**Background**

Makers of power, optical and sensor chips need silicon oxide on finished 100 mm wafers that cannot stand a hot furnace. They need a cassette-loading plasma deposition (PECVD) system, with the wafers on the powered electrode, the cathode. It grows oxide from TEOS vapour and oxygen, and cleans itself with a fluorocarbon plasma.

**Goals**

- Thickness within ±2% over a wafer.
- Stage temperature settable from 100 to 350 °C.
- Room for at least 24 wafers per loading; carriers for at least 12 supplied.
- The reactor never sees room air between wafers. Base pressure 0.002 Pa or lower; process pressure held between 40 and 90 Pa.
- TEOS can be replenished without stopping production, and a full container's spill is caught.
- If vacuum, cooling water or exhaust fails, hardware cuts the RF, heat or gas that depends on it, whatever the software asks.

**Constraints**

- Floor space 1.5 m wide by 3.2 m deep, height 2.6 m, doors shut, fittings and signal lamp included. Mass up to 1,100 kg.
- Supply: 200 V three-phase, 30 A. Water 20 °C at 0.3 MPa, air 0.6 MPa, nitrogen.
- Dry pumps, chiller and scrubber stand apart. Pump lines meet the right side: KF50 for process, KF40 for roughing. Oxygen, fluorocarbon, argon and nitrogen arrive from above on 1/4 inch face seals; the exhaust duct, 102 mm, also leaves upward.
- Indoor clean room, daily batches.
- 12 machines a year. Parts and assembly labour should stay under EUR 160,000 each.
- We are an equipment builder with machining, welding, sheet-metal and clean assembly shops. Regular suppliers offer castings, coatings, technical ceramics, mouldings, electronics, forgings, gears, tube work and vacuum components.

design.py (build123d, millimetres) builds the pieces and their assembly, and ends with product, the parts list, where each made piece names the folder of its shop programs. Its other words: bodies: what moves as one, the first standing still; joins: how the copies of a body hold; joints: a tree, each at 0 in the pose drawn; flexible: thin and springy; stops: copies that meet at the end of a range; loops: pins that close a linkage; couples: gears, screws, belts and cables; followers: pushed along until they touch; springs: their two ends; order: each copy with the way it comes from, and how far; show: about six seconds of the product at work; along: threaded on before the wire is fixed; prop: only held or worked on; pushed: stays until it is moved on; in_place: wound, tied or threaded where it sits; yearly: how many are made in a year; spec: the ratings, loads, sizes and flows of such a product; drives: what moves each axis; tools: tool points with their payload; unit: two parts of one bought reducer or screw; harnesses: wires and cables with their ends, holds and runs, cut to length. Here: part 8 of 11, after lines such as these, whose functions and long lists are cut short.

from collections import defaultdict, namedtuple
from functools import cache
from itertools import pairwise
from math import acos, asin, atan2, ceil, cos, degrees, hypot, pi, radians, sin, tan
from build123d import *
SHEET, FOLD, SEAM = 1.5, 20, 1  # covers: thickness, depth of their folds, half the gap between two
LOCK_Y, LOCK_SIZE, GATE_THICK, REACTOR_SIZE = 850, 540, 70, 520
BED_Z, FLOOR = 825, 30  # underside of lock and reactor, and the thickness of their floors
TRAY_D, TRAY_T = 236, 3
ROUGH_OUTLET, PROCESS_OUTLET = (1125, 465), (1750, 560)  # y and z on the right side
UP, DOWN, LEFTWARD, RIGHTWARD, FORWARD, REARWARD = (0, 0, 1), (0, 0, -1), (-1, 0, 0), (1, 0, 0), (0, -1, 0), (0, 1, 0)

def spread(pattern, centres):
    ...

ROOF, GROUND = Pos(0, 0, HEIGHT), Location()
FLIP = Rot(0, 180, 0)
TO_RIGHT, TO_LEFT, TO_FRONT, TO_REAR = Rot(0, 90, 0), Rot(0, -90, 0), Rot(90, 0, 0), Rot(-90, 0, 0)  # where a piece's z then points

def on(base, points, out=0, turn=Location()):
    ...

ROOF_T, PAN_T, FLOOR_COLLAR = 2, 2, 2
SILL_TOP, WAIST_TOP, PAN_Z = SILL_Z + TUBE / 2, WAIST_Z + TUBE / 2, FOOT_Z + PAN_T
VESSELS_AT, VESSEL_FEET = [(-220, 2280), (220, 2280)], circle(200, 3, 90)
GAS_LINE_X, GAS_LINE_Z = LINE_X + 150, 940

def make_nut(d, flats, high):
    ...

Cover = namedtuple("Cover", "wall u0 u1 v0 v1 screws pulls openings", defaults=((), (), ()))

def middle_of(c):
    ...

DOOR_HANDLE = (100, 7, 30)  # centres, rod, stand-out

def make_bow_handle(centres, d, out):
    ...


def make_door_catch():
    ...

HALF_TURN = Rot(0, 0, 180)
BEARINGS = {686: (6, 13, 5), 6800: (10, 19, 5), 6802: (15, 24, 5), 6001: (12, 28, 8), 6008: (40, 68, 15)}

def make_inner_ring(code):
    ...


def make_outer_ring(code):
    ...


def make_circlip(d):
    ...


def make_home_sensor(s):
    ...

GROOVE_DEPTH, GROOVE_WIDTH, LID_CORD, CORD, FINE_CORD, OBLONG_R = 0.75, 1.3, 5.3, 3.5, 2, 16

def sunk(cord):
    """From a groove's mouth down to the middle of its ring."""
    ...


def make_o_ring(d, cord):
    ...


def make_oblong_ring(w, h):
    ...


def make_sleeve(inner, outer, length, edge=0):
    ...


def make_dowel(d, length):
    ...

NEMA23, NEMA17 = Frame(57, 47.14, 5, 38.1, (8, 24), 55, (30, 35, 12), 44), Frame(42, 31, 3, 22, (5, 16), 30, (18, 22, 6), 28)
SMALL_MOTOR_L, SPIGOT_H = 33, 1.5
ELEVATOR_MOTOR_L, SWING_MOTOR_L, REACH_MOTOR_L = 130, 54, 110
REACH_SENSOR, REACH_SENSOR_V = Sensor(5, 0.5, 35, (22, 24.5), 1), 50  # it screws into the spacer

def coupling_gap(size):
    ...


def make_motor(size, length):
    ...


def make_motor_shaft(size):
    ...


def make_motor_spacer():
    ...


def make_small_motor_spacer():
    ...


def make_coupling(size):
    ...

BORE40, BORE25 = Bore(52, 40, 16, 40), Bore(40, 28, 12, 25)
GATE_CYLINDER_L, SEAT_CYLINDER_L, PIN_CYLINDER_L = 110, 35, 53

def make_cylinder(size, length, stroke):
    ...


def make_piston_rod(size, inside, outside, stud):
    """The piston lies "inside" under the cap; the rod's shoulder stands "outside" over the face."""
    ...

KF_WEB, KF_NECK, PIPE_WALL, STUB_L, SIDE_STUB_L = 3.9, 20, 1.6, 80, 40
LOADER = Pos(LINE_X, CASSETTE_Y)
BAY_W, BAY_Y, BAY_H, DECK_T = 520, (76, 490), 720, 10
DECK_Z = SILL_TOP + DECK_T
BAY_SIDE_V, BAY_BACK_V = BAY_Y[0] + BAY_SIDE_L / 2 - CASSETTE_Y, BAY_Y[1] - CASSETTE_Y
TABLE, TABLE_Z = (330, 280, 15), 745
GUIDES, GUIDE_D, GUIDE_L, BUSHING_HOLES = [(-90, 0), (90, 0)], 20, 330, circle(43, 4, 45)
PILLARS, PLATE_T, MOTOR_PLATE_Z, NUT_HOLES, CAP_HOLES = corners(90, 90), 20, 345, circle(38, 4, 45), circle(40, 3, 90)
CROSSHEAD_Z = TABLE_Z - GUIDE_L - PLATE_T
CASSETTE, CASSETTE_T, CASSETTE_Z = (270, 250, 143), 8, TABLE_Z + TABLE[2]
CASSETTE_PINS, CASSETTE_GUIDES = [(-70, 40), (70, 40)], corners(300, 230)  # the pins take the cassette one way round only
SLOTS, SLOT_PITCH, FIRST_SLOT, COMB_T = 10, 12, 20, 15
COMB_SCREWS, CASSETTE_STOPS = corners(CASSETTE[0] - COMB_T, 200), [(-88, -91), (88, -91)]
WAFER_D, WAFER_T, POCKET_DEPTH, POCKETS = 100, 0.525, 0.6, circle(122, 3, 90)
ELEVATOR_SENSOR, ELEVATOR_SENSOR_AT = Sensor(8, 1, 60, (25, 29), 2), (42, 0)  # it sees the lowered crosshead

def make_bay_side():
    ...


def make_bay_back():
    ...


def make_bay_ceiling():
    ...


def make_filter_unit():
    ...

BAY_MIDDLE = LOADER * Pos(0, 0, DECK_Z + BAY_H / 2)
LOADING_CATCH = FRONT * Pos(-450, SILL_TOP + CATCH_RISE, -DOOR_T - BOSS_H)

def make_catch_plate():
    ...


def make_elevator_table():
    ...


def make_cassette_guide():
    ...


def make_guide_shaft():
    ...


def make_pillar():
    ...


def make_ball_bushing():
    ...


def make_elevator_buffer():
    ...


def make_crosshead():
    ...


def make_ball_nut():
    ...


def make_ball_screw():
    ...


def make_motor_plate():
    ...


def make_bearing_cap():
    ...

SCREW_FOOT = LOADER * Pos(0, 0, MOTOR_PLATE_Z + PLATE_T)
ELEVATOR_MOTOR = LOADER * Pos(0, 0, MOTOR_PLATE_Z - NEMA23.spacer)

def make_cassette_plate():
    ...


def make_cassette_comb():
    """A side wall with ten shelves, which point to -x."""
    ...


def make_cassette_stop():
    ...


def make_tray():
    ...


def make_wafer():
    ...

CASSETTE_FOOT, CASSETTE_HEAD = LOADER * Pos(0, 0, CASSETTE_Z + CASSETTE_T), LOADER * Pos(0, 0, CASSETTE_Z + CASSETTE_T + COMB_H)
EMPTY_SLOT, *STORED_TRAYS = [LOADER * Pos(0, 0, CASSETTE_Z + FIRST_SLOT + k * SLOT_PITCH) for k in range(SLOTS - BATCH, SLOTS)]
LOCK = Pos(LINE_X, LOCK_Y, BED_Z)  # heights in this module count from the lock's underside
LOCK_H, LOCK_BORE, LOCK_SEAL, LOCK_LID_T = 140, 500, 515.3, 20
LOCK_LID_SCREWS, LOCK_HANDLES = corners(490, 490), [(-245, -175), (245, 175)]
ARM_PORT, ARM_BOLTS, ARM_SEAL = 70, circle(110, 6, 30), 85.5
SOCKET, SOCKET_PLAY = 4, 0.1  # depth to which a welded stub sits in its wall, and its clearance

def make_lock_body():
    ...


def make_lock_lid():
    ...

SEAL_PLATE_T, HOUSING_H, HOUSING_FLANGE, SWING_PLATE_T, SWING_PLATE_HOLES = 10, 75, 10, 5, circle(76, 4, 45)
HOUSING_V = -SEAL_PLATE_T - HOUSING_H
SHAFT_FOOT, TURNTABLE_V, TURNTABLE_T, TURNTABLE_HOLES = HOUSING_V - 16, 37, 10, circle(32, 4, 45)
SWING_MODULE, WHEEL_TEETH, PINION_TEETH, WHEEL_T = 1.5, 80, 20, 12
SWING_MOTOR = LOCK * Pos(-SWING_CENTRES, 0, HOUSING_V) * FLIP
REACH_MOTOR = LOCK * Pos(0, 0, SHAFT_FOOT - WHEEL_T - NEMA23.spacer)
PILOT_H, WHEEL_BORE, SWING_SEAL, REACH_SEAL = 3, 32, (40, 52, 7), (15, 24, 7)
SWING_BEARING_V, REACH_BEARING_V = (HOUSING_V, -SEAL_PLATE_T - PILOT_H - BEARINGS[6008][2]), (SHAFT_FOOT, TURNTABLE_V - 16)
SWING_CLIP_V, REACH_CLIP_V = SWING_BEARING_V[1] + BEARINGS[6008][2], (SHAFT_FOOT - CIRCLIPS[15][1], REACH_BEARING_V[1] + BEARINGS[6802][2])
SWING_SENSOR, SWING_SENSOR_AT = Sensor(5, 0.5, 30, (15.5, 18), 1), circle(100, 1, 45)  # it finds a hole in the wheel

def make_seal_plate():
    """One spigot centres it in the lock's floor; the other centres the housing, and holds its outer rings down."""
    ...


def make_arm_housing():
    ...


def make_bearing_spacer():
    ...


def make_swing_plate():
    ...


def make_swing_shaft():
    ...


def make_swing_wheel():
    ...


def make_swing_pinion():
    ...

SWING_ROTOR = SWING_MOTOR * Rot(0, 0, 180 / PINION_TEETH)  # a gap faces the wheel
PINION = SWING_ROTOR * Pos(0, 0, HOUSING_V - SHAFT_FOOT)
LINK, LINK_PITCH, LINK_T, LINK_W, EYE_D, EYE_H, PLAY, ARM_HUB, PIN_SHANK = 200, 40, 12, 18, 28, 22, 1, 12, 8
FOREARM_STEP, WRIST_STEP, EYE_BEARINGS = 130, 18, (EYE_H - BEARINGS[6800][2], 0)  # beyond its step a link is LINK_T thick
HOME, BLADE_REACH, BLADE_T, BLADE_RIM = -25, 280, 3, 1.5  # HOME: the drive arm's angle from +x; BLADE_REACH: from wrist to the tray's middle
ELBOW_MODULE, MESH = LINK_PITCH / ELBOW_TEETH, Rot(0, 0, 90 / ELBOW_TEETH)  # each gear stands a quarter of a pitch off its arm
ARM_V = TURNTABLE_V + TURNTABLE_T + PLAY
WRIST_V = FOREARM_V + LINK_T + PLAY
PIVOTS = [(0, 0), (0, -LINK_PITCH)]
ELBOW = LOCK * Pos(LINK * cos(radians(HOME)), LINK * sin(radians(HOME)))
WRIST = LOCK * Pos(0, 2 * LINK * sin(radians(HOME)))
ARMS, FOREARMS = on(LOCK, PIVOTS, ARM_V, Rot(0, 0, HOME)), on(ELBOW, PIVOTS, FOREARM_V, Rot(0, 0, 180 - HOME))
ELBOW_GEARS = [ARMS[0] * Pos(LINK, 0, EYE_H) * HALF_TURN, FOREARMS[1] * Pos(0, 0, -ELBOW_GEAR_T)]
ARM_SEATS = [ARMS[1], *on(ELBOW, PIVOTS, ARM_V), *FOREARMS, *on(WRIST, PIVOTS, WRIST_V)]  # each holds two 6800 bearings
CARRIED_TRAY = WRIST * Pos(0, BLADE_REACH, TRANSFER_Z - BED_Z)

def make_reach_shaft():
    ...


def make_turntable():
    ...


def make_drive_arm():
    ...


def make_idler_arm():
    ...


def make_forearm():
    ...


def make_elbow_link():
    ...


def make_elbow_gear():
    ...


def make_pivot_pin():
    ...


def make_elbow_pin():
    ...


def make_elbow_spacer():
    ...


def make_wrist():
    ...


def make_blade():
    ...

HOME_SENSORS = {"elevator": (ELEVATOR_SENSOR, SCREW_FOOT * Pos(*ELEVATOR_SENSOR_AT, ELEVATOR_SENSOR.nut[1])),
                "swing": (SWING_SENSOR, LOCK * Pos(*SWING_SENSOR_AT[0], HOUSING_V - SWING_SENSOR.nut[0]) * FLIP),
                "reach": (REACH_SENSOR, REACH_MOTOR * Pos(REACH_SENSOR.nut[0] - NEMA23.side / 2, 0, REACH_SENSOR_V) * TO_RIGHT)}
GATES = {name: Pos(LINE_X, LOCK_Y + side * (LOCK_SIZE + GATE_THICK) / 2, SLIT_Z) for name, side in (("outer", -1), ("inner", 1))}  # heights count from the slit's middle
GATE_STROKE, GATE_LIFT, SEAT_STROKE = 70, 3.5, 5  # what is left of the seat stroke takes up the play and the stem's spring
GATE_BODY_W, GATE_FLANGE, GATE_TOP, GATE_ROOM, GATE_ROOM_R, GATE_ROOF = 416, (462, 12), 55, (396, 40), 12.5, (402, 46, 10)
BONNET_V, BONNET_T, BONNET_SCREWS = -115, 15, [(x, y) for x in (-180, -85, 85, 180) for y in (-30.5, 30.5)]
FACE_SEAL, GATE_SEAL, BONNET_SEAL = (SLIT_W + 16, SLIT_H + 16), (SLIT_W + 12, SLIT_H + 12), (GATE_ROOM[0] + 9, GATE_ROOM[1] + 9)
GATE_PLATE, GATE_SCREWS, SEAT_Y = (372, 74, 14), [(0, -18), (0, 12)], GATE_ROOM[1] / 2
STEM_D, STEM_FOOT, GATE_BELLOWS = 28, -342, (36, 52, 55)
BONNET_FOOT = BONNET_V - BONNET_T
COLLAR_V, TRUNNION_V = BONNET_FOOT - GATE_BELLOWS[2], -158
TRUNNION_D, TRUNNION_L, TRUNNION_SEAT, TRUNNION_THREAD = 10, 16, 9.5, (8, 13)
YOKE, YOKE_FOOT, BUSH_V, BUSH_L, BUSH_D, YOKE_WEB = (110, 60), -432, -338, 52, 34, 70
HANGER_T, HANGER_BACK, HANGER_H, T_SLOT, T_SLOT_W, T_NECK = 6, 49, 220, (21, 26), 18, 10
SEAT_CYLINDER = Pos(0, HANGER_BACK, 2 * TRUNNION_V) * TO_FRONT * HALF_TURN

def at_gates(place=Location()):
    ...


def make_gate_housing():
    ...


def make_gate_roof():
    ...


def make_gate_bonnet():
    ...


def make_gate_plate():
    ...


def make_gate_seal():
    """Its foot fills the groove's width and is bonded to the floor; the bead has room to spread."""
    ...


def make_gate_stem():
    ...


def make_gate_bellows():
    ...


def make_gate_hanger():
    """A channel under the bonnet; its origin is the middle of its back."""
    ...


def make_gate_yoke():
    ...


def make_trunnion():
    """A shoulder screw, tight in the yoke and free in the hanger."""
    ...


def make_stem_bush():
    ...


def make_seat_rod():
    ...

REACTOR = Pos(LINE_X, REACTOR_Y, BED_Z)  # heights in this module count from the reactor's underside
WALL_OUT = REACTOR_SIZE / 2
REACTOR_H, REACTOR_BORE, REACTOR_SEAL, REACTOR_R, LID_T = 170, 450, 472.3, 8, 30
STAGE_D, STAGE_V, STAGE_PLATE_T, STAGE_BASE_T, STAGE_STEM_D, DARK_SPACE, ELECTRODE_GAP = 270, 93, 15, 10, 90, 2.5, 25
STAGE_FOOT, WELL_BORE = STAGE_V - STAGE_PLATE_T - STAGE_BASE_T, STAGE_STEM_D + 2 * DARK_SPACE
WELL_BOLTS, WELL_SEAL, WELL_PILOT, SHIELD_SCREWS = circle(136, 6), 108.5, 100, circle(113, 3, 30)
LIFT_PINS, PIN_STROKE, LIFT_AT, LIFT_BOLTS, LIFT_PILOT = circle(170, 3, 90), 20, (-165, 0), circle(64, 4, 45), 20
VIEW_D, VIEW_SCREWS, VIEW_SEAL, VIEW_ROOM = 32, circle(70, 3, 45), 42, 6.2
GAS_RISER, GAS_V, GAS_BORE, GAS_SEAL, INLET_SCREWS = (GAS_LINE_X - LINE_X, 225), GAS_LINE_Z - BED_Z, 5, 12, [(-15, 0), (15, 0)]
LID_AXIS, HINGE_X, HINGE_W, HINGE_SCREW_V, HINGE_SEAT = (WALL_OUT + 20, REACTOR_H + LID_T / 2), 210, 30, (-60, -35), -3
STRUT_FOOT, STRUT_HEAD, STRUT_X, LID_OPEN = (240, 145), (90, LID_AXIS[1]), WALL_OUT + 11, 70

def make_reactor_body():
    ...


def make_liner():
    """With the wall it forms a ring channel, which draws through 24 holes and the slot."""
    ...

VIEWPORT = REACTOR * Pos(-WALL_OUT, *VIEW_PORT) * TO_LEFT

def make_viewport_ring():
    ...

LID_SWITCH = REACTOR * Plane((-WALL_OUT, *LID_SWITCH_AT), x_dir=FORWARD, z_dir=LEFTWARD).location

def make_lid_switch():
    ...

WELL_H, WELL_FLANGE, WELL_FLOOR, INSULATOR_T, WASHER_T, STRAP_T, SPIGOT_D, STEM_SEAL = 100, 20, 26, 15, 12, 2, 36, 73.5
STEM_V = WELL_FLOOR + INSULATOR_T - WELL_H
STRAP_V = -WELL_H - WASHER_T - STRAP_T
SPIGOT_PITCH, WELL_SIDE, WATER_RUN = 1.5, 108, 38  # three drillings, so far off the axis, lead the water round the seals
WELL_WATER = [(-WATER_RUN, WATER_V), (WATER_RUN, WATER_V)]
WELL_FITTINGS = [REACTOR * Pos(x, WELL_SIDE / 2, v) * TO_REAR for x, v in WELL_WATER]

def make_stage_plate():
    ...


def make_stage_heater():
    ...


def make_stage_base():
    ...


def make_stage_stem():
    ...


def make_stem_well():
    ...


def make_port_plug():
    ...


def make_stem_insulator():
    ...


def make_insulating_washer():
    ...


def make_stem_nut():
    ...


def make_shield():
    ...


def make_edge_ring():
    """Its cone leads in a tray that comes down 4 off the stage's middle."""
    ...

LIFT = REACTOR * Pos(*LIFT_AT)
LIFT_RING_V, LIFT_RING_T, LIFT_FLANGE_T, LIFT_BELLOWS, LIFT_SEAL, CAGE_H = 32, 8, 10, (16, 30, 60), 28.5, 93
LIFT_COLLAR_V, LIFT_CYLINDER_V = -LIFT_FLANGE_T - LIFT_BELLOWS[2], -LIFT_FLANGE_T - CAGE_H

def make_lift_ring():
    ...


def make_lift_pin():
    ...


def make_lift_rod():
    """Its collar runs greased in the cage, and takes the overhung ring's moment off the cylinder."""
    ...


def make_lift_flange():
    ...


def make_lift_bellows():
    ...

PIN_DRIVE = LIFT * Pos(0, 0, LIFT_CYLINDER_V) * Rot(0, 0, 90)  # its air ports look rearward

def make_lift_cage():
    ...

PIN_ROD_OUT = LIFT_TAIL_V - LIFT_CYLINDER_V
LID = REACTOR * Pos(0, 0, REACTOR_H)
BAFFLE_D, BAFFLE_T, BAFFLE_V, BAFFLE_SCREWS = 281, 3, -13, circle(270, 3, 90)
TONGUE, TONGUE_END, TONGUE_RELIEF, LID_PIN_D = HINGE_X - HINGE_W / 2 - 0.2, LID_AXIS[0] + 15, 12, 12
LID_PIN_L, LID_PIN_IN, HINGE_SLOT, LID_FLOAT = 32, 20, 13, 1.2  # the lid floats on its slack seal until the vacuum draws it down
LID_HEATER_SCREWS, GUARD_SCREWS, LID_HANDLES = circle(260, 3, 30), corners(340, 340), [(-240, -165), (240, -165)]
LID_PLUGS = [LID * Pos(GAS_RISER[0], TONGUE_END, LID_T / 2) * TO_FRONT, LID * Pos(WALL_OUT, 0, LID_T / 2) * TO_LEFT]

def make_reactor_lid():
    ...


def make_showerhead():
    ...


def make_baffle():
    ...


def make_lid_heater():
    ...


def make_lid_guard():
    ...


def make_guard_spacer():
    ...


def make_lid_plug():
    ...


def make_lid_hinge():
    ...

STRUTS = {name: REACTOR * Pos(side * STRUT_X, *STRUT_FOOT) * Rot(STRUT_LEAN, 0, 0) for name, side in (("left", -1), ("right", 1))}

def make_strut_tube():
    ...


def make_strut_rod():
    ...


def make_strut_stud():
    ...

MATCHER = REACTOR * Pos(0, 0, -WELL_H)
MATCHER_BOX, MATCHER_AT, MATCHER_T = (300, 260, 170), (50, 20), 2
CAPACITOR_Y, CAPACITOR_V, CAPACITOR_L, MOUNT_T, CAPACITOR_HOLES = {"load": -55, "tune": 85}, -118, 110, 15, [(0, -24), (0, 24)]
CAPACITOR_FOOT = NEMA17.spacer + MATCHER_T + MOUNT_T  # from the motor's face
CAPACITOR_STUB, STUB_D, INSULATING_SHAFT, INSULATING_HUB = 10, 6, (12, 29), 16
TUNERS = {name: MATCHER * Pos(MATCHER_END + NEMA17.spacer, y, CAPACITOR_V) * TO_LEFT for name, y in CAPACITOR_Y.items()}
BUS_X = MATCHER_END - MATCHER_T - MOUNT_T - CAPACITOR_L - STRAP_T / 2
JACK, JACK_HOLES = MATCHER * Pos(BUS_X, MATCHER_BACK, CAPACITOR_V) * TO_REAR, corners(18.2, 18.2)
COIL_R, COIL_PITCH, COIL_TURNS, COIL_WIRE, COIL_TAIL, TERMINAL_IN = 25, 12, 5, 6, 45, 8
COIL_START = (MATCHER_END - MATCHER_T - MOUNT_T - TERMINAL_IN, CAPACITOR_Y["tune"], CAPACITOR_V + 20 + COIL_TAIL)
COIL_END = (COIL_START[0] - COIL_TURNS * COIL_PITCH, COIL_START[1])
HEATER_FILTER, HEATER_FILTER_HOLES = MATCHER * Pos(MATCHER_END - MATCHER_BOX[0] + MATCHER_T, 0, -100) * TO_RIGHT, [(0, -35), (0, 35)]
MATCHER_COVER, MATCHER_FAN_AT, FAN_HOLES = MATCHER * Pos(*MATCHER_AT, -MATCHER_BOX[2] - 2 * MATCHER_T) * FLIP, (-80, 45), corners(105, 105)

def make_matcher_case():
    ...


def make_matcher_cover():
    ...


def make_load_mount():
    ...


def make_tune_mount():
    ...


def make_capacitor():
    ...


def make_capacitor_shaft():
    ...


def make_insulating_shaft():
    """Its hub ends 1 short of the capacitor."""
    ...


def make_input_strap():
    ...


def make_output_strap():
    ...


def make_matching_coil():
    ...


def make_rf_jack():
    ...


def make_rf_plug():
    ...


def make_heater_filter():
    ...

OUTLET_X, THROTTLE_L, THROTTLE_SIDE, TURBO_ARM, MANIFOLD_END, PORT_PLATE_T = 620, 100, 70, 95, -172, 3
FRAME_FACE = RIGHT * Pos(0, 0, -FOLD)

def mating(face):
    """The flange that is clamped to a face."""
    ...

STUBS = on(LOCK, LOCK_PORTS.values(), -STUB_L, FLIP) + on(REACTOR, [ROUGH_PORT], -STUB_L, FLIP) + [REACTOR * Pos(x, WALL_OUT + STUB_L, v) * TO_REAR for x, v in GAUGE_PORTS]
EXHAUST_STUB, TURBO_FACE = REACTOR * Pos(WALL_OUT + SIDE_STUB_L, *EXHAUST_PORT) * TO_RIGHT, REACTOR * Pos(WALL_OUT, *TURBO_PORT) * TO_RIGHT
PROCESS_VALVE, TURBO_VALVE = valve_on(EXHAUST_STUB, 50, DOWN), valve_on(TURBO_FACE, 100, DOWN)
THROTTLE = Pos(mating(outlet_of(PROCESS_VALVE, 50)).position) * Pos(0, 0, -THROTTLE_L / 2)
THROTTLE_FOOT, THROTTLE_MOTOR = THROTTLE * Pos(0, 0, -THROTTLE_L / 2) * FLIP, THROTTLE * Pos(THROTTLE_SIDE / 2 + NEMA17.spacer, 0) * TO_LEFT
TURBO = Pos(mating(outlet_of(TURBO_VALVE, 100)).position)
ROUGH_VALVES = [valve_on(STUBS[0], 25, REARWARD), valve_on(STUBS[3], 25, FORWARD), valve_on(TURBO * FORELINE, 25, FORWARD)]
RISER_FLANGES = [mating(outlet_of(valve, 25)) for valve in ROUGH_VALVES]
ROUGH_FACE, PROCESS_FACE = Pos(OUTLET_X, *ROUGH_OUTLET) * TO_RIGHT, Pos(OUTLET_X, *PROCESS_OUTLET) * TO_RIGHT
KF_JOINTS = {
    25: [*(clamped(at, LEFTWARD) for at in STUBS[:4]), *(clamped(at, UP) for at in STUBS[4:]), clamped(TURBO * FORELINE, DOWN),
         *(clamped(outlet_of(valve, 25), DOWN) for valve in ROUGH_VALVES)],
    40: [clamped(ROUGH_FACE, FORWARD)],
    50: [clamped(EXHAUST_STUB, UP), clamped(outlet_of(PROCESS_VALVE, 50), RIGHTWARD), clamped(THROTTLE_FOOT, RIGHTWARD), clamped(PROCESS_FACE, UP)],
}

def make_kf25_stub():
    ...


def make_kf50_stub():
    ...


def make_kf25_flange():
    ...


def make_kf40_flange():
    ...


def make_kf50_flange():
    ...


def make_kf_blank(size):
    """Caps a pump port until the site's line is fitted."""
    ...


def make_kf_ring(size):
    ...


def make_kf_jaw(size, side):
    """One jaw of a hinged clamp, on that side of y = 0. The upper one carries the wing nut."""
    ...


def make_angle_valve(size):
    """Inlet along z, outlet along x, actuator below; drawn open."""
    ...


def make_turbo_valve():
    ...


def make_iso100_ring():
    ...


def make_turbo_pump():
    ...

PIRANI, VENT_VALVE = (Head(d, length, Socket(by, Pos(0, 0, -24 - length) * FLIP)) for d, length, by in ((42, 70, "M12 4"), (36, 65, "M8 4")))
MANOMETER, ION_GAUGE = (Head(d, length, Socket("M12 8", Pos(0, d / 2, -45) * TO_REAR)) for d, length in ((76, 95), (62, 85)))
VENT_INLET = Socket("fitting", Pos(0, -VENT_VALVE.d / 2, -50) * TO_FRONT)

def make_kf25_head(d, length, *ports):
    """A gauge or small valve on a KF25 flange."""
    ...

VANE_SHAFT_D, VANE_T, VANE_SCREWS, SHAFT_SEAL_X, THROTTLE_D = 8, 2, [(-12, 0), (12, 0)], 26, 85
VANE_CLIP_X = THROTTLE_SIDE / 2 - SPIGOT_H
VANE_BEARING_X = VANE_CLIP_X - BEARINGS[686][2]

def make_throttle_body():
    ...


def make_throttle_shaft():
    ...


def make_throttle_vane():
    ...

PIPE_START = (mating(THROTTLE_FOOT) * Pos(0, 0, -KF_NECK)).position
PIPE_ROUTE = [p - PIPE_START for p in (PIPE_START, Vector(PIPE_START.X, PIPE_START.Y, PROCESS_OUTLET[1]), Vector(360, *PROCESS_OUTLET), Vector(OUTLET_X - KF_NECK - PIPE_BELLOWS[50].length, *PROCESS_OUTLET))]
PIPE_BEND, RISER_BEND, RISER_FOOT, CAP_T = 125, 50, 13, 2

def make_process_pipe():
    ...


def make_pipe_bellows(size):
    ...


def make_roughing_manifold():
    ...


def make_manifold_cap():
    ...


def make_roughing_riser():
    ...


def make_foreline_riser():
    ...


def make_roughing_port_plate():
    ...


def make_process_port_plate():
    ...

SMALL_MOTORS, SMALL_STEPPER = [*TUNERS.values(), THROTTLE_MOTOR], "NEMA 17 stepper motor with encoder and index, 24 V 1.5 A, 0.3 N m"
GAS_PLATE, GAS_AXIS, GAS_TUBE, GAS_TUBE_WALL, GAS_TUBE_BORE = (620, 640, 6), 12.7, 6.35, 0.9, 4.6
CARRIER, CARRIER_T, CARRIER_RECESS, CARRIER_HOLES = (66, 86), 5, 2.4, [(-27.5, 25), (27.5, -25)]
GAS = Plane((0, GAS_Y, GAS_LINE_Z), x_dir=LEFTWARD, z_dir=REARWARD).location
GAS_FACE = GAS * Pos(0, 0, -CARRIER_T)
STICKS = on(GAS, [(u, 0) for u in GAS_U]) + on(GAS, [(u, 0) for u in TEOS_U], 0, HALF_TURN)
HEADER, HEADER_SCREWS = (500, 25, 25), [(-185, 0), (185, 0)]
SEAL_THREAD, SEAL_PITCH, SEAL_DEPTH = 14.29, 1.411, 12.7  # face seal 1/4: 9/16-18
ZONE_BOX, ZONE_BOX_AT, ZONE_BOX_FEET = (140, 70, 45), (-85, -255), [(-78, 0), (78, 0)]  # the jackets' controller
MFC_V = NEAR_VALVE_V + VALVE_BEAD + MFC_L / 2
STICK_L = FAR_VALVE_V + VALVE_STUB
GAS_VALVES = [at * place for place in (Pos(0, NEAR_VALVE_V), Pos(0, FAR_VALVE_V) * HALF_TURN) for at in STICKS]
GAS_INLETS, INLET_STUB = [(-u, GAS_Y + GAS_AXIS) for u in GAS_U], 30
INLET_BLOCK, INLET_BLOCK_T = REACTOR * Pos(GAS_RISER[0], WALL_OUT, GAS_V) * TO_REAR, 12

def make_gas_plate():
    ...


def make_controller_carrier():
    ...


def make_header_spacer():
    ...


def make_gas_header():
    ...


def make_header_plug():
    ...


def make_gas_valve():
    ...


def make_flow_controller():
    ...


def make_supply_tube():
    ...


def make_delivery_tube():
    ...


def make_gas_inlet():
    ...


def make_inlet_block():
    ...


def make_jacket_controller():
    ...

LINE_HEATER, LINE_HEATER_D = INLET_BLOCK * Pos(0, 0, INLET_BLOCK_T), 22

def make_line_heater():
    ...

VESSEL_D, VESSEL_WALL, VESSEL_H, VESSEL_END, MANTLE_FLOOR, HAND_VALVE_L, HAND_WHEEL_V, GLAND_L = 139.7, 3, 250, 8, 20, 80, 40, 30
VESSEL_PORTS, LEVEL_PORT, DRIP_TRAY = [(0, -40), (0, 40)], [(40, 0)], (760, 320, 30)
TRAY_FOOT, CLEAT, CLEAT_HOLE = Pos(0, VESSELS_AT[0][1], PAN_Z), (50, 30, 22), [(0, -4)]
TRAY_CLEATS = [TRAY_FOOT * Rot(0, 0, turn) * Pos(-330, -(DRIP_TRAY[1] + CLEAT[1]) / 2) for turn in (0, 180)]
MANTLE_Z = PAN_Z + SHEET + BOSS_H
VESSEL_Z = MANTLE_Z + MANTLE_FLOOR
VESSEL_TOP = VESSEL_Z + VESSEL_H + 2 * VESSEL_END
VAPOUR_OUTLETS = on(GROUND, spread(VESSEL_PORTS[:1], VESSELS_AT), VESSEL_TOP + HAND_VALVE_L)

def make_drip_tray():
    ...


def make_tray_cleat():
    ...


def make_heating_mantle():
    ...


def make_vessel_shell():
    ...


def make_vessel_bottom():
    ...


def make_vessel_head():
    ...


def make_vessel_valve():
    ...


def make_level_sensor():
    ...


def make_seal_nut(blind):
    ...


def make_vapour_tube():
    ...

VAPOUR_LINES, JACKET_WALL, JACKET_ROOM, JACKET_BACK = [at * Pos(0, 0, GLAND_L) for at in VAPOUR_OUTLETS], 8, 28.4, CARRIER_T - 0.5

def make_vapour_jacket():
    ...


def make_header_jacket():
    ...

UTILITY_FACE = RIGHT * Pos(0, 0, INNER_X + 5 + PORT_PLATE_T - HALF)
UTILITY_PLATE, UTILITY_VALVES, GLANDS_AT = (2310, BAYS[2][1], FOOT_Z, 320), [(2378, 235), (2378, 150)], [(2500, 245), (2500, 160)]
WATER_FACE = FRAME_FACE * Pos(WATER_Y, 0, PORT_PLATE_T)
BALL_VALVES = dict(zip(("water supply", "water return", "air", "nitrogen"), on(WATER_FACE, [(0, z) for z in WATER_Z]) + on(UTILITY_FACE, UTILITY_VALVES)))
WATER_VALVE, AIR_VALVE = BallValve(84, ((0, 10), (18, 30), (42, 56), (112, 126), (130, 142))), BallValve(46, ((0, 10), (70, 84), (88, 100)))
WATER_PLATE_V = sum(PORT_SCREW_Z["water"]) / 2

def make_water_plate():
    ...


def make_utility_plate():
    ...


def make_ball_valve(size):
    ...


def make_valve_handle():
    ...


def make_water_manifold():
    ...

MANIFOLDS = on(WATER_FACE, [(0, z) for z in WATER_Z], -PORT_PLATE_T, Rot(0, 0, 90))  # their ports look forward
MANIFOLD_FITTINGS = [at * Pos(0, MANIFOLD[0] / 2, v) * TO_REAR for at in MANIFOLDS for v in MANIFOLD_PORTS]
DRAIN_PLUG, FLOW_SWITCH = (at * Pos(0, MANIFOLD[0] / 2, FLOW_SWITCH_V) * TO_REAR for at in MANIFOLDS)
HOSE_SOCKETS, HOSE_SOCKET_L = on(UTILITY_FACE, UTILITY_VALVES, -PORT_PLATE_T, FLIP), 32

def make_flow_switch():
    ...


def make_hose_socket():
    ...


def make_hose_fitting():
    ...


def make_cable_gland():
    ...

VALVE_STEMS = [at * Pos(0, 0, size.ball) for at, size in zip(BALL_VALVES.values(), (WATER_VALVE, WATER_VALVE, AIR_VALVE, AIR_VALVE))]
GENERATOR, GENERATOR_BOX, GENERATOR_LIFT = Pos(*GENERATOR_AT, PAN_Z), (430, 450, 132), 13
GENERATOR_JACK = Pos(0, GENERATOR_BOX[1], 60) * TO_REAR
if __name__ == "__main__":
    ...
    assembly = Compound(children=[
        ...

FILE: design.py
        *[BAY_MIDDLE * Pos(side * BAY_W / 2, BAY_SIDE_V) * Rot(0, 0, side * 90) * TO_FRONT * make_bay_side() for side in (-1, 1)],  # Bay side
        BAY_MIDDLE * Pos(0, BAY_BACK_V) * HALF_TURN * TO_FRONT * make_bay_back(),  # Bay back-1
        LOADER * Pos(0, 0, DECK_Z + BAY_H) * make_bay_ceiling(),  # Bay ceiling-1
        LOADER * Pos(0, 0, DECK_Z + BAY_H + 2) * make_filter_unit(),  # Filter unit-1
        LOADING_CATCH * make_catch_plate(),  # Catch plate-1
        LOADING_CATCH * make_door_catch(),  # Loading door catch-1

        LOADER * Pos(0, 0, TABLE_Z) * make_elevator_table(),  # Elevator table-1
        *[at * make_cassette_guide() for at in on(LOADER, CASSETTE_GUIDES, CASSETTE_Z)],  # Cassette guide
        *[at * make_dowel(8, 20) for at in on(LOADER, CASSETTE_PINS, CASSETTE_Z - 13)],  # Cassette pin
        *[at * make_guide_shaft() for at in on(LOADER, GUIDES, TABLE_Z - GUIDE_L)],  # Guide shaft
        *[at * make_ball_bushing() for at in on(LOADER, GUIDES, SILL_TOP)],  # Ball bushing
        *[at * make_elevator_buffer() for z in (DECK_Z, CROSSHEAD_Z + PLATE_T) for at in on(LOADER, GUIDES, z)],  # Elevator buffer
        LOADER * Pos(0, 0, CROSSHEAD_Z) * make_crosshead(),  # Crosshead-1
        LOADER * Pos(0, 0, CROSSHEAD_Z) * make_ball_nut(),  # Ball nut-1
        SCREW_FOOT * make_ball_screw(),  # Ball screw-1
        SCREW_FOOT * Pos(0, 0, -22) * make_nut(12, 18, 6),  # Screw lock nut-1
        *[SCREW_FOOT * Pos(0, 0, z) * make_inner_ring(6001) for z in (-16, -8)],  # Inner ring 6001
        *[SCREW_FOOT * Pos(0, 0, z) * make_outer_ring(6001) for z in (-16, -8)],  # Outer ring 6001
        *[at * make_pillar() for at in on(SCREW_FOOT, PILLARS)],  # Pillar
        LOADER * Pos(0, 0, MOTOR_PLATE_Z) * make_motor_plate(),  # Motor plate-1
        SCREW_FOOT * make_bearing_cap(),  # Bearing cap-1
        HOME_SENSORS["elevator"][1] * make_home_sensor(ELEVATOR_SENSOR),  # Elevator sensor-1
        ELEVATOR_MOTOR * HALF_TURN * make_motor(NEMA23, ELEVATOR_MOTOR_L),  # Elevator motor-1
        ELEVATOR_MOTOR * make_motor_shaft(NEMA23),  # Elevator motor shaft-1
        *[at * make_cassette_plate() for at in (CASSETTE_FOOT * FLIP, CASSETTE_HEAD)],  # Cassette plate
        *[CASSETTE_FOOT * Rot(0, 0, turn) * Pos((CASSETTE[0] - COMB_T) / 2, 0) * make_cassette_comb() for turn in (0, 180)],  # Cassette comb
        *[at * make_cassette_stop() for at in on(CASSETTE_FOOT, CASSETTE_STOPS)],  # Cassette stop
        LOCK * make_lock_body(),  # Lock body-1
        LOCK * Pos(0, 0, LOCK_H) * make_lock_lid(),  # Lock lid-1
        LOCK * Pos(0, 0, LOCK_H) * sunk(LID_CORD) * make_o_ring(LOCK_SEAL, LID_CORD),  # Lock lid seal-1
        LOCK * make_seal_plate(),  # Seal plate-1
        LOCK * sunk(CORD) * make_o_ring(ARM_SEAL, CORD),  # Seal plate ring-1
        LOCK * Pos(0, 0, -1 - SWING_SEAL[2]) * make_sleeve(*SWING_SEAL),  # Swing seal-1
        LOCK * Pos(0, 0, TURNTABLE_V - SPIGOT_H - REACH_SEAL[2]) * make_sleeve(*REACH_SEAL),  # Reach seal-1
        LOCK * Pos(0, 0, HOUSING_V) * make_arm_housing(),  # Arm housing-1
        LOCK * Pos(0, 0, HOUSING_V - SWING_PLATE_T) * make_swing_plate(),  # Swing plate-1
        HOME_SENSORS["swing"][1] * make_home_sensor(SWING_SENSOR),  # Swing sensor-1
        LOCK * Pos(0, 0, HOUSING_V + BEARINGS[6008][2]) * make_bearing_spacer(),  # Bearing spacer-1
        LOCK * Pos(0, 0, SWING_CLIP_V) * make_circlip(40),  # Swing circlip-1
        *[LOCK * Pos(0, 0, v) * make_inner_ring(6008) for v in SWING_BEARING_V],  # Inner ring 6008
        *[LOCK * Pos(0, 0, v) * make_outer_ring(6008) for v in SWING_BEARING_V],  # Outer ring 6008
        LOCK * Pos(0, 0, SHAFT_FOOT) * make_swing_shaft(),  # Swing shaft-1
        LOCK * Pos(0, 0, SHAFT_FOOT - WHEEL_T) * make_swing_wheel(),  # Swing wheel-1
        PINION * make_swing_pinion(),  # Swing pinion-1
        SWING_MOTOR * make_motor(NEMA23, SWING_MOTOR_L),  # Swing motor-1
        SWING_ROTOR * make_motor_shaft(NEMA23),  # Swing motor shaft-1
        REACH_MOTOR * make_motor(NEMA23, REACH_MOTOR_L),  # Reach motor-1
        REACH_MOTOR * make_motor_shaft(NEMA23),  # Reach motor shaft-1
        *[at * make_motor_spacer() for at in (ELEVATOR_MOTOR, REACH_MOTOR)],  # Motor spacer
        *[at * Pos(0, 0, coupling_gap(NEMA23)) * make_coupling(NEMA23) for at in (ELEVATOR_MOTOR, REACH_MOTOR)],  # Coupling
        *[LOCK * Pos(0, 0, v) * make_inner_ring(6802) for v in REACH_BEARING_V],  # Inner ring 6802
        *[LOCK * Pos(0, 0, v) * make_outer_ring(6802) for v in REACH_BEARING_V],  # Outer ring 6802
        LOCK * Pos(0, 0, SHAFT_FOOT) * Rot(0, 0, HOME) * make_reach_shaft(),  # Reach shaft-1
        *[LOCK * Pos(0, 0, v) * make_circlip(15) for v in REACH_CLIP_V],  # Reach circlip
        HOME_SENSORS["reach"][1] * make_home_sensor(REACH_SENSOR),  # Reach sensor-1
        LOCK * Pos(0, 0, TURNTABLE_V) * make_turntable(),  # Turntable-1
        ARMS[0] * make_drive_arm(),  # Drive arm-1
        ARMS[1] * make_idler_arm(),  # Idler arm-1
        ELBOW * Pos(0, 0, TURNTABLE_V) * make_elbow_link(),  # Elbow link-1
        *[at * make_forearm() for at in FOREARMS],  # Forearm
        *[at * MESH * make_elbow_gear() for at in ELBOW_GEARS],  # Elbow gear
        *[at * make_pivot_pin() for at in (ARM_SEATS[0], *ARM_SEATS[5:])],  # Pivot pin
        *[at * make_elbow_pin() for at in ARM_SEATS[1:3]],  # Elbow pin
        *[at * make_elbow_spacer() for at in on(ELBOW, PIVOTS, ARM_V + EYE_H)],  # Elbow spacer
        *[at * Pos(0, 0, v) * make_inner_ring(6800) for at in ARM_SEATS for v in EYE_BEARINGS],  # Inner ring 6800
        *[at * Pos(0, 0, v) * make_outer_ring(6800) for at in ARM_SEATS for v in EYE_BEARINGS],  # Outer ring 6800
        WRIST * Pos(0, 0, WRIST_V) * make_wrist(),  # Wrist-1
        WRIST * Pos(0, 0, WRIST_V + LINK_T) * make_blade(),  # Blade-1
        *[at * make_tray() for at in (*STORED_TRAYS, CARRIED_TRAY)],  # Tray
        *[at * make_wafer() for at in on(CARRIED_TRAY, POCKETS, TRAY_T - POCKET_DEPTH)],  # Wafer
        *[at * make_gate_housing() for at in at_gates()],  # Gate housing
        *[at * make_gate_roof() for at in at_gates(Pos(0, 0, GATE_TOP - GATE_ROOF[2]))],  # Gate roof
        *[GATES[name] * turn * Pos(0, 0, GATE_THICK / 2) * sunk(CORD) * make_oblong_ring(*FACE_SEAL) for name, turn in (("outer", TO_REAR), ("inner", TO_REAR), ("inner", TO_FRONT))],  # Gate face seal
        *[at * make_gate_bonnet() for at in at_gates(Pos(0, 0, BONNET_V))],  # Gate bonnet
        *[at * make_oblong_ring(*BONNET_SEAL) for at in at_gates(Pos(0, 0, BONNET_V) * sunk(CORD))],  # Bonnet seal
        *[at * make_gate_plate() for at in at_gates(Pos(0, SEAT_Y))],  # Gate plate
        *[at * make_gate_seal() for at in at_gates(Pos(0, SEAT_Y - GROOVE_DEPTH * CORD) * TO_REAR)],  # Gate seal
        *[at * make_gate_stem() for at in at_gates()],  # Gate stem
        *[at * make_gate_bellows() for at in at_gates(Pos(0, 0, COLLAR_V))],  # Gate bellows
        *[at * make_gate_hanger() for at in at_gates(Pos(0, HANGER_BACK, BONNET_FOOT - HANGER_H / 2) * HALF_TURN * TO_FRONT)],  # Gate hanger
        *[at * make_gate_yoke() for at in at_gates(Pos(0, 0, YOKE_FOOT))],  # Gate yoke
        *[at * make_stem_bush() for at in at_gates(Pos(0, 0, BUSH_V))],  # Stem bush
        *[at * turn * Pos(0, 0, YOKE[0] / 2 - TRUNNION_SEAT) * make_trunnion() for at in at_gates(Pos(0, 0, TRUNNION_V)) for turn in (TO_LEFT, TO_RIGHT)],  # Trunnion
        *[at * make_cylinder(BORE40, GATE_CYLINDER_L, GATE_STROKE) for at in at_gates(Pos(0, 0, YOKE_FOOT))],  # Gate cylinder
        *[at * make_piston_rod(BORE40, 0, STEM_FOOT - YOKE_FOOT, 10) for at in at_gates(Pos(0, 0, YOKE_FOOT))],  # Gate rod
        *[at * make_cylinder(BORE40, SEAT_CYLINDER_L, SEAT_STROKE) for at in at_gates(SEAT_CYLINDER)],  # Seat cylinder
        *[at * make_seat_rod() for at in at_gates(SEAT_CYLINDER)],  # Seat rod
        REACTOR * make_reactor_body(),  # Reactor body-1
        REACTOR * Pos(0, 0, REACTOR_H) * sunk(LID_CORD) * make_o_ring(REACTOR_SEAL, LID_CORD),  # Reactor lid seal-1
        *[REACTOR * at * sunk(FINE_CORD) * make_o_ring(GAS_SEAL, FINE_CORD) for at in (Pos(*GAS_RISER, REACTOR_H), Pos(GAS_RISER[0], WALL_OUT, GAS_V) * TO_REAR)],  # Gas seal
        REACTOR * Pos(0, 0, FLOOR) * make_liner(),  # Liner-1
        *[at * sunk(FINE_CORD) * make_o_ring(VIEW_SEAL, FINE_CORD) for at in (VIEWPORT, VIEWPORT * Pos(0, 0, VIEW_ROOM) * FLIP)],  # Viewport seal
        VIEWPORT * make_dowel(55, 6),  # Viewport glass-1
        VIEWPORT * make_viewport_ring(),  # Viewport ring-1
        LID_SWITCH * make_lid_switch(),  # Lid switch-1
        REACTOR * Pos(0, 0, STAGE_V - STAGE_PLATE_T) * make_stage_plate(),  # Stage plate-1
        REACTOR * Pos(0, 0, STAGE_V - STAGE_PLATE_T) * make_stage_heater(),  # Stage heater-1
        REACTOR * Pos(0, 0, STAGE_FOOT) * make_stage_base(),  # Stage base-1
        REACTOR * Pos(0, 0, STEM_V) * make_stage_stem(),  # Stage stem-1
        REACTOR * make_stem_well(),  # Stem well-1
        REACTOR * sunk(CORD) * make_o_ring(WELL_SEAL, CORD),  # Well seal-1
        REACTOR * Pos(WELL_SIDE / 2, *WELL_WATER[0]) * TO_RIGHT * make_port_plug(),  # Port plug-1
        DRAIN_PLUG * make_port_plug(),  # Port plug-2
        *[REACTOR * at * sunk(CORD) * make_o_ring(STEM_SEAL, CORD) for at in (Pos(0, 0, WELL_FLOOR - WELL_H), Pos(0, 0, STEM_V) * FLIP)],  # Stem seal
        REACTOR * Pos(0, 0, WELL_FLOOR - WELL_H) * make_stem_insulator(),  # Stem insulator-1
        REACTOR * Pos(0, 0, -WELL_H - WASHER_T) * make_insulating_washer(),  # Insulating washer-1
        REACTOR * Pos(0, 0, STRAP_V - 12) * make_stem_nut(),  # Stem nut-1
        REACTOR * Pos(0, 0, FLOOR) * make_shield(),  # Shield-1
        REACTOR * Pos(0, 0, STAGE_V - 2) * make_edge_ring(),  # Edge ring-1
        REACTOR * Pos(0, 0, LIFT_RING_V) * make_lift_ring(),  # Lift ring-1
        *[at * make_lift_pin() for at in on(REACTOR, LIFT_PINS, LIFT_RING_V + 1.5)],  # Lift pin
        LIFT * Pos(0, 0, LIFT_COLLAR_V) * make_lift_rod(),  # Lift rod-1
        LIFT * make_lift_flange(),  # Lift flange-1
        LIFT * sunk(CORD) * make_o_ring(LIFT_SEAL, CORD),  # Lift seal-1
        LIFT * Pos(0, 0, LIFT_COLLAR_V) * make_lift_bellows(),  # Lift bellows-1
        LIFT * Pos(0, 0, LIFT_CYLINDER_V) * make_lift_cage(),  # Lift cage-1
        PIN_DRIVE * make_cylinder(BORE25, PIN_CYLINDER_L, PIN_STROKE),  # Pin cylinder-1
        LIFT * Pos(0, 0, LIFT_CYLINDER_V) * make_piston_rod(BORE25, PIN_STROKE, PIN_ROD_OUT, 6),  # Pin cylinder rod-1
        LID * make_reactor_lid(),  # Reactor lid-1
        *[at * make_lid_plug() for at in LID_PLUGS],  # Lid plug
        LID * make_showerhead(),  # Showerhead-1
        LID * Pos(0, 0, BAFFLE_V) * make_baffle(),  # Baffle-1
        LID * Pos(0, 0, LID_T) * make_lid_heater(),  # Lid heater-1
        LID * Pos(0, 0, LID_T + FOLD) * make_lid_guard(),  # Lid guard-1
        *[at * make_guard_spacer() for at in on(LID, GUARD_SCREWS, LID_T)],  # Guard spacer
        *[at * make_bow_handle(*DOOR_HANDLE) for at in on(LID, LID_HANDLES, LID_T) + on(LOCK, LOCK_HANDLES, LOCK_H + LOCK_LID_T)],  # Lid handle
        *[REACTOR * Pos(x, *LID_AXIS) * make_lid_hinge() for x in (-HINGE_X, HINGE_X)],  # Lid hinge
        *[REACTOR * Pos(0, *LID_AXIS) * turn * Pos(0, 0, TONGUE - LID_PIN_IN) * make_dowel(LID_PIN_D, LID_PIN_L) for turn in (TO_LEFT, TO_RIGHT)],  # Lid pin
        *[at * make_strut_tube() for at in STRUTS.values()],  # Strut tube
        *[at * make_strut_rod() for at in STRUTS.values()],  # Strut rod
        *[REACTOR * Pos(0, *end) * turn * Pos(0, 0, WALL_OUT) * make_strut_stud() for turn in (TO_LEFT, TO_RIGHT) for end in (STRUT_FOOT, STRUT_HEAD)],  # Strut stud
        MATCHER * Pos(*MATCHER_AT) * make_matcher_case(),  # Matcher case-1
        MATCHER_COVER * make_matcher_cover(),  # Matcher cover-1
        TUNERS["load"] * Pos(0, 0, CAPACITOR_FOOT - MOUNT_T) * make_load_mount(),  # Load mount-1
        TUNERS["tune"] * Pos(0, 0, CAPACITOR_FOOT - MOUNT_T) * make_tune_mount(),  # Tune mount-1
        *[at * Pos(0, 0, CAPACITOR_FOOT) * make_capacitor() for at in TUNERS.values()],  # Capacitor
        *[at * Pos(0, 0, CAPACITOR_FOOT) * make_capacitor_shaft() for at in TUNERS.values()],  # Capacitor shaft
        *[at * Pos(0, 0, CAPACITOR_FOOT - 1 - INSULATING_SHAFT[1]) * make_insulating_shaft() for at in TUNERS.values()],  # Insulating shaft
        MATCHER * Pos(BUS_X + STRAP_T / 2, 0, CAPACITOR_V) * TO_LEFT * make_input_strap(),  # Input strap-1
        REACTOR * Pos(0, 0, STRAP_V) * Rot(0, 0, degrees(atan2(COIL_END[1], COIL_END[0]))) * make_output_strap(),  # Output strap-1
        MATCHER * Plane(COIL_START, x_dir=REARWARD, z_dir=LEFTWARD).location * HALF_TURN * Pos(-COIL_R, 0) * make_matching_coil(),  # Matching coil-1
        JACK * make_rf_jack(),  # RF jack-1
        *[at * make_rf_plug() for at in (JACK, GENERATOR * GENERATOR_JACK)],  # RF plug
        HEATER_FILTER * make_heater_filter(),  # Heater filter-1
        *[at * make_kf25_stub() for at in STUBS],  # KF25 stub
        EXHAUST_STUB * make_kf50_stub(),  # KF50 stub-1
        *[at * make_kf25_flange() for at in RISER_FLANGES],  # KF25 flange
        ROUGH_FACE * make_kf40_flange(),  # KF40 flange-1
        *[at * make_kf50_flange() for at in (mating(THROTTLE_FOOT), PROCESS_FACE)],  # KF50 flange
        mating(ROUGH_FACE) * make_kf_blank(40),  # KF40 blank-1
        mating(PROCESS_FACE) * make_kf_blank(50),  # KF50 blank-1
        *[at * make_kf_ring(25) for at in KF_JOINTS[25]],  # KF25 ring
        *[at * make_kf_jaw(25, 1) for at in KF_JOINTS[25]],  # KF25 clamp
        *[at * make_kf_jaw(25, -1) for at in KF_JOINTS[25]],  # KF25 clamp jaw
        *[at * make_kf_ring(40) for at in KF_JOINTS[40]],  # KF40 ring
        *[at * make_kf_jaw(40, 1) for at in KF_JOINTS[40]],  # KF40 clamp
        *[at * make_kf_jaw(40, -1) for at in KF_JOINTS[40]],  # KF40 clamp jaw
        *[at * make_kf_ring(50) for at in KF_JOINTS[50]],  # KF50 ring
        *[at * make_kf_jaw(50, 1) for at in KF_JOINTS[50]],  # KF50 clamp
        *[at * make_kf_jaw(50, -1) for at in KF_JOINTS[50]],  # KF50 clamp jaw
        *[at * make_angle_valve(25) for at in ROUGH_VALVES],  # Roughing valve
        PROCESS_VALVE * make_angle_valve(50),  # Process valve-1
        TURBO_VALVE * make_turbo_valve(),  # Turbo valve-1
        *[at * Pos(0, 0, KF_WEB / 2) * make_iso100_ring() for at in (TURBO_FACE, TURBO)],  # ISO100 ring
        TURBO * make_turbo_pump(),  # Turbo pump-1
        mating(STUBS[1]) * make_kf25_head(*PIRANI),  # Pirani gauge-1
        mating(STUBS[2]) * make_kf25_head(*VENT_VALVE, VENT_INLET),  # Vent valve-1
        mating(STUBS[4]) * make_kf25_head(*MANOMETER),  # Manometer-1
        mating(STUBS[5]) * make_kf25_head(*ION_GAUGE),  # Ion gauge-1
        THROTTLE * make_throttle_body(),  # Throttle body-1
        THROTTLE * make_throttle_shaft(),  # Throttle shaft-1
        THROTTLE * make_throttle_vane(),  # Throttle vane-1
        THROTTLE * Pos(SHAFT_SEAL_X, 0) * TO_RIGHT * make_o_ring(7.1, 1.5),  # Throttle seal-1
        THROTTLE * Pos(VANE_BEARING_X, 0) * TO_RIGHT * make_inner_ring(686),  # Inner ring 686-1
        THROTTLE * Pos(VANE_BEARING_X, 0) * TO_RIGHT * make_outer_ring(686),  # Outer ring 686-1
        THROTTLE * Pos(VANE_CLIP_X, 0) * TO_RIGHT * make_circlip(6),  # Throttle clip-1
        *[at * make_motor(NEMA17, SMALL_MOTOR_L) for at in SMALL_MOTORS],  # Small motor
        *[at * make_motor_shaft(NEMA17) for at in SMALL_MOTORS],  # Small motor shaft
        *[at * make_small_motor_spacer() for at in SMALL_MOTORS],  # Small motor spacer
        *[at * Pos(0, 0, coupling_gap(NEMA17)) * make_coupling(NEMA17) for at in SMALL_MOTORS],  # Small coupling
        Pos(PIPE_START) * make_process_pipe(),  # Process pipe-1
        Pos(MANIFOLD_END, *ROUGH_OUTLET) * make_roughing_manifold(),  # Roughing manifold-1
        Pos(MANIFOLD_END, *ROUGH_OUTLET) * TO_LEFT * make_manifold_cap(),  # Manifold cap-1
        *[Pos(RISER_FLANGES[k].position.X, *ROUGH_OUTLET) * Rot(0, 0, turn) * make_roughing_riser() for k, turn in enumerate((180, 0))],  # Roughing riser
        Pos(RISER_FLANGES[2].position.X, *ROUGH_OUTLET) * make_foreline_riser(),  # Foreline riser-1
        *[Pos(at.position.X, *ROUGH_OUTLET) * Pos(0, 0, RISER_FOOT) * make_pipe_bellows(25) for at in RISER_FLANGES],  # Riser bellows
        Pos(PIPE_START + PIPE_ROUTE[-1]) * TO_RIGHT * make_pipe_bellows(50),  # Process bellows-1
        FRAME_FACE * Pos(*ROUGH_OUTLET) * make_roughing_port_plate(),  # Roughing port plate-1
        FRAME_FACE * Pos(*PROCESS_OUTLET) * make_process_port_plate(),  # Process port plate-1
        GAS_FACE * make_gas_plate(),  # Gas plate-1

        *[at * Pos(0, MFC_V, -CARRIER_T) * make_controller_carrier() for at in STICKS],  # Controller carrier
        *[at * make_header_spacer() for at in on(GAS_FACE, HEADER_SCREWS)],  # Header spacer
        GAS * make_gas_header(),  # Gas header-1
        GAS * Pos(HEADER[0] / 2, 0, GAS_AXIS) * TO_LEFT * make_header_plug(),  # Header plug-1
        *[at * make_gas_valve() for at in GAS_VALVES],  # Gas valve
        *[at * Pos(0, MFC_V) * make_flow_controller() for at in STICKS[:4]],  # Gas flow controller
        *[at * Pos(0, MFC_V) * make_flow_controller() for at in STICKS[4:]],  # Vapour flow controller
        *[at * make_supply_tube() for at in on(GROUND, GAS_INLETS, GAS_LINE_Z + STICK_L)],  # Supply tube
        *[at * make_gas_inlet() for at in on(ROOF, GAS_INLETS, -ROOF_T)],  # Gas inlet
        *[at * make_nut(SEAL_THREAD, 19, 5) for at in on(ROOF, GAS_INLETS)],  # Inlet nut
        INLET_BLOCK * Pos(0, 0, INLET_BLOCK_T - SOCKET) * make_delivery_tube(),  # Delivery tube-1
        LINE_HEATER * make_line_heater(),  # Line heater-1
        INLET_BLOCK * make_inlet_block(),  # Inlet block-1
        TRAY_FOOT * FLIP * make_drip_tray(),  # Drip tray-1
        *[at * FLIP * make_tray_cleat() for at in TRAY_CLEATS],  # Tray cleat
        *[at * make_heating_mantle() for at in on(GROUND, VESSELS_AT, MANTLE_Z)],  # Heating mantle
        *[at * make_vessel_bottom() for at in on(GROUND, VESSELS_AT, VESSEL_Z)],  # Vessel bottom
        *[at * make_vessel_shell() for at in on(GROUND, VESSELS_AT, VESSEL_Z + VESSEL_END)],  # Vessel shell
        *[at * make_vessel_head() for at in on(GROUND, VESSELS_AT, VESSEL_TOP - VESSEL_END)],  # Vessel head
        *[at * make_vessel_valve() for at in on(GROUND, spread(VESSEL_PORTS, VESSELS_AT), VESSEL_TOP)],  # Vessel valve
        *[at * make_level_sensor() for at in on(GROUND, spread(LEVEL_PORT, VESSELS_AT), VESSEL_TOP)],  # Level sensor
        *[at * make_seal_nut(False) for at in VAPOUR_OUTLETS],  # Seal gland
        *[at * make_seal_nut(True) for at in on(GROUND, spread(VESSEL_PORTS[1:], VESSELS_AT), VESSEL_TOP + HAND_VALVE_L)],  # Filler cap
        *[at * make_vapour_tube() for at in VAPOUR_LINES],  # Vapour tube
        *[at * make_vapour_jacket() for at in VAPOUR_LINES],  # Vapour jacket
        GAS * make_header_jacket(),  # Header jacket-1
        GAS_FACE * Pos(*ZONE_BOX_AT) * make_jacket_controller(),  # Jacket controller-1
        WATER_FACE * Pos(0, WATER_PLATE_V) * make_water_plate(),  # Water plate-1
        middle_of(Cover(UTILITY_FACE, *UTILITY_PLATE)) * make_utility_plate(),  # Utility plate-1
        *[at * make_ball_valve(WATER_VALVE) for at in list(BALL_VALVES.values())[:2]],  # Water valve
        *[at * make_ball_valve(AIR_VALVE) for at in list(BALL_VALVES.values())[2:]],  # Air valve
        *[at * make_valve_handle() for at in VALVE_STEMS],  # Valve handle
        *[at * make_water_manifold() for at in MANIFOLDS],  # Water manifold
        FLOW_SWITCH * make_flow_switch(),  # Flow switch-1
        *[at * make_hose_socket() for at in HOSE_SOCKETS],  # Hose socket
        *[at * make_hose_fitting() for at in MANIFOLD_FITTINGS + WELL_FITTINGS],  # Hose fitting
        *[at * make_cable_gland() for at in on(UTILITY_FACE, GLANDS_AT)],  # Cable gland
        *[at * make_nut(32, 41, 7) for at in on(UTILITY_FACE, GLANDS_AT, -PORT_PLATE_T - 7)],  # Gland nut
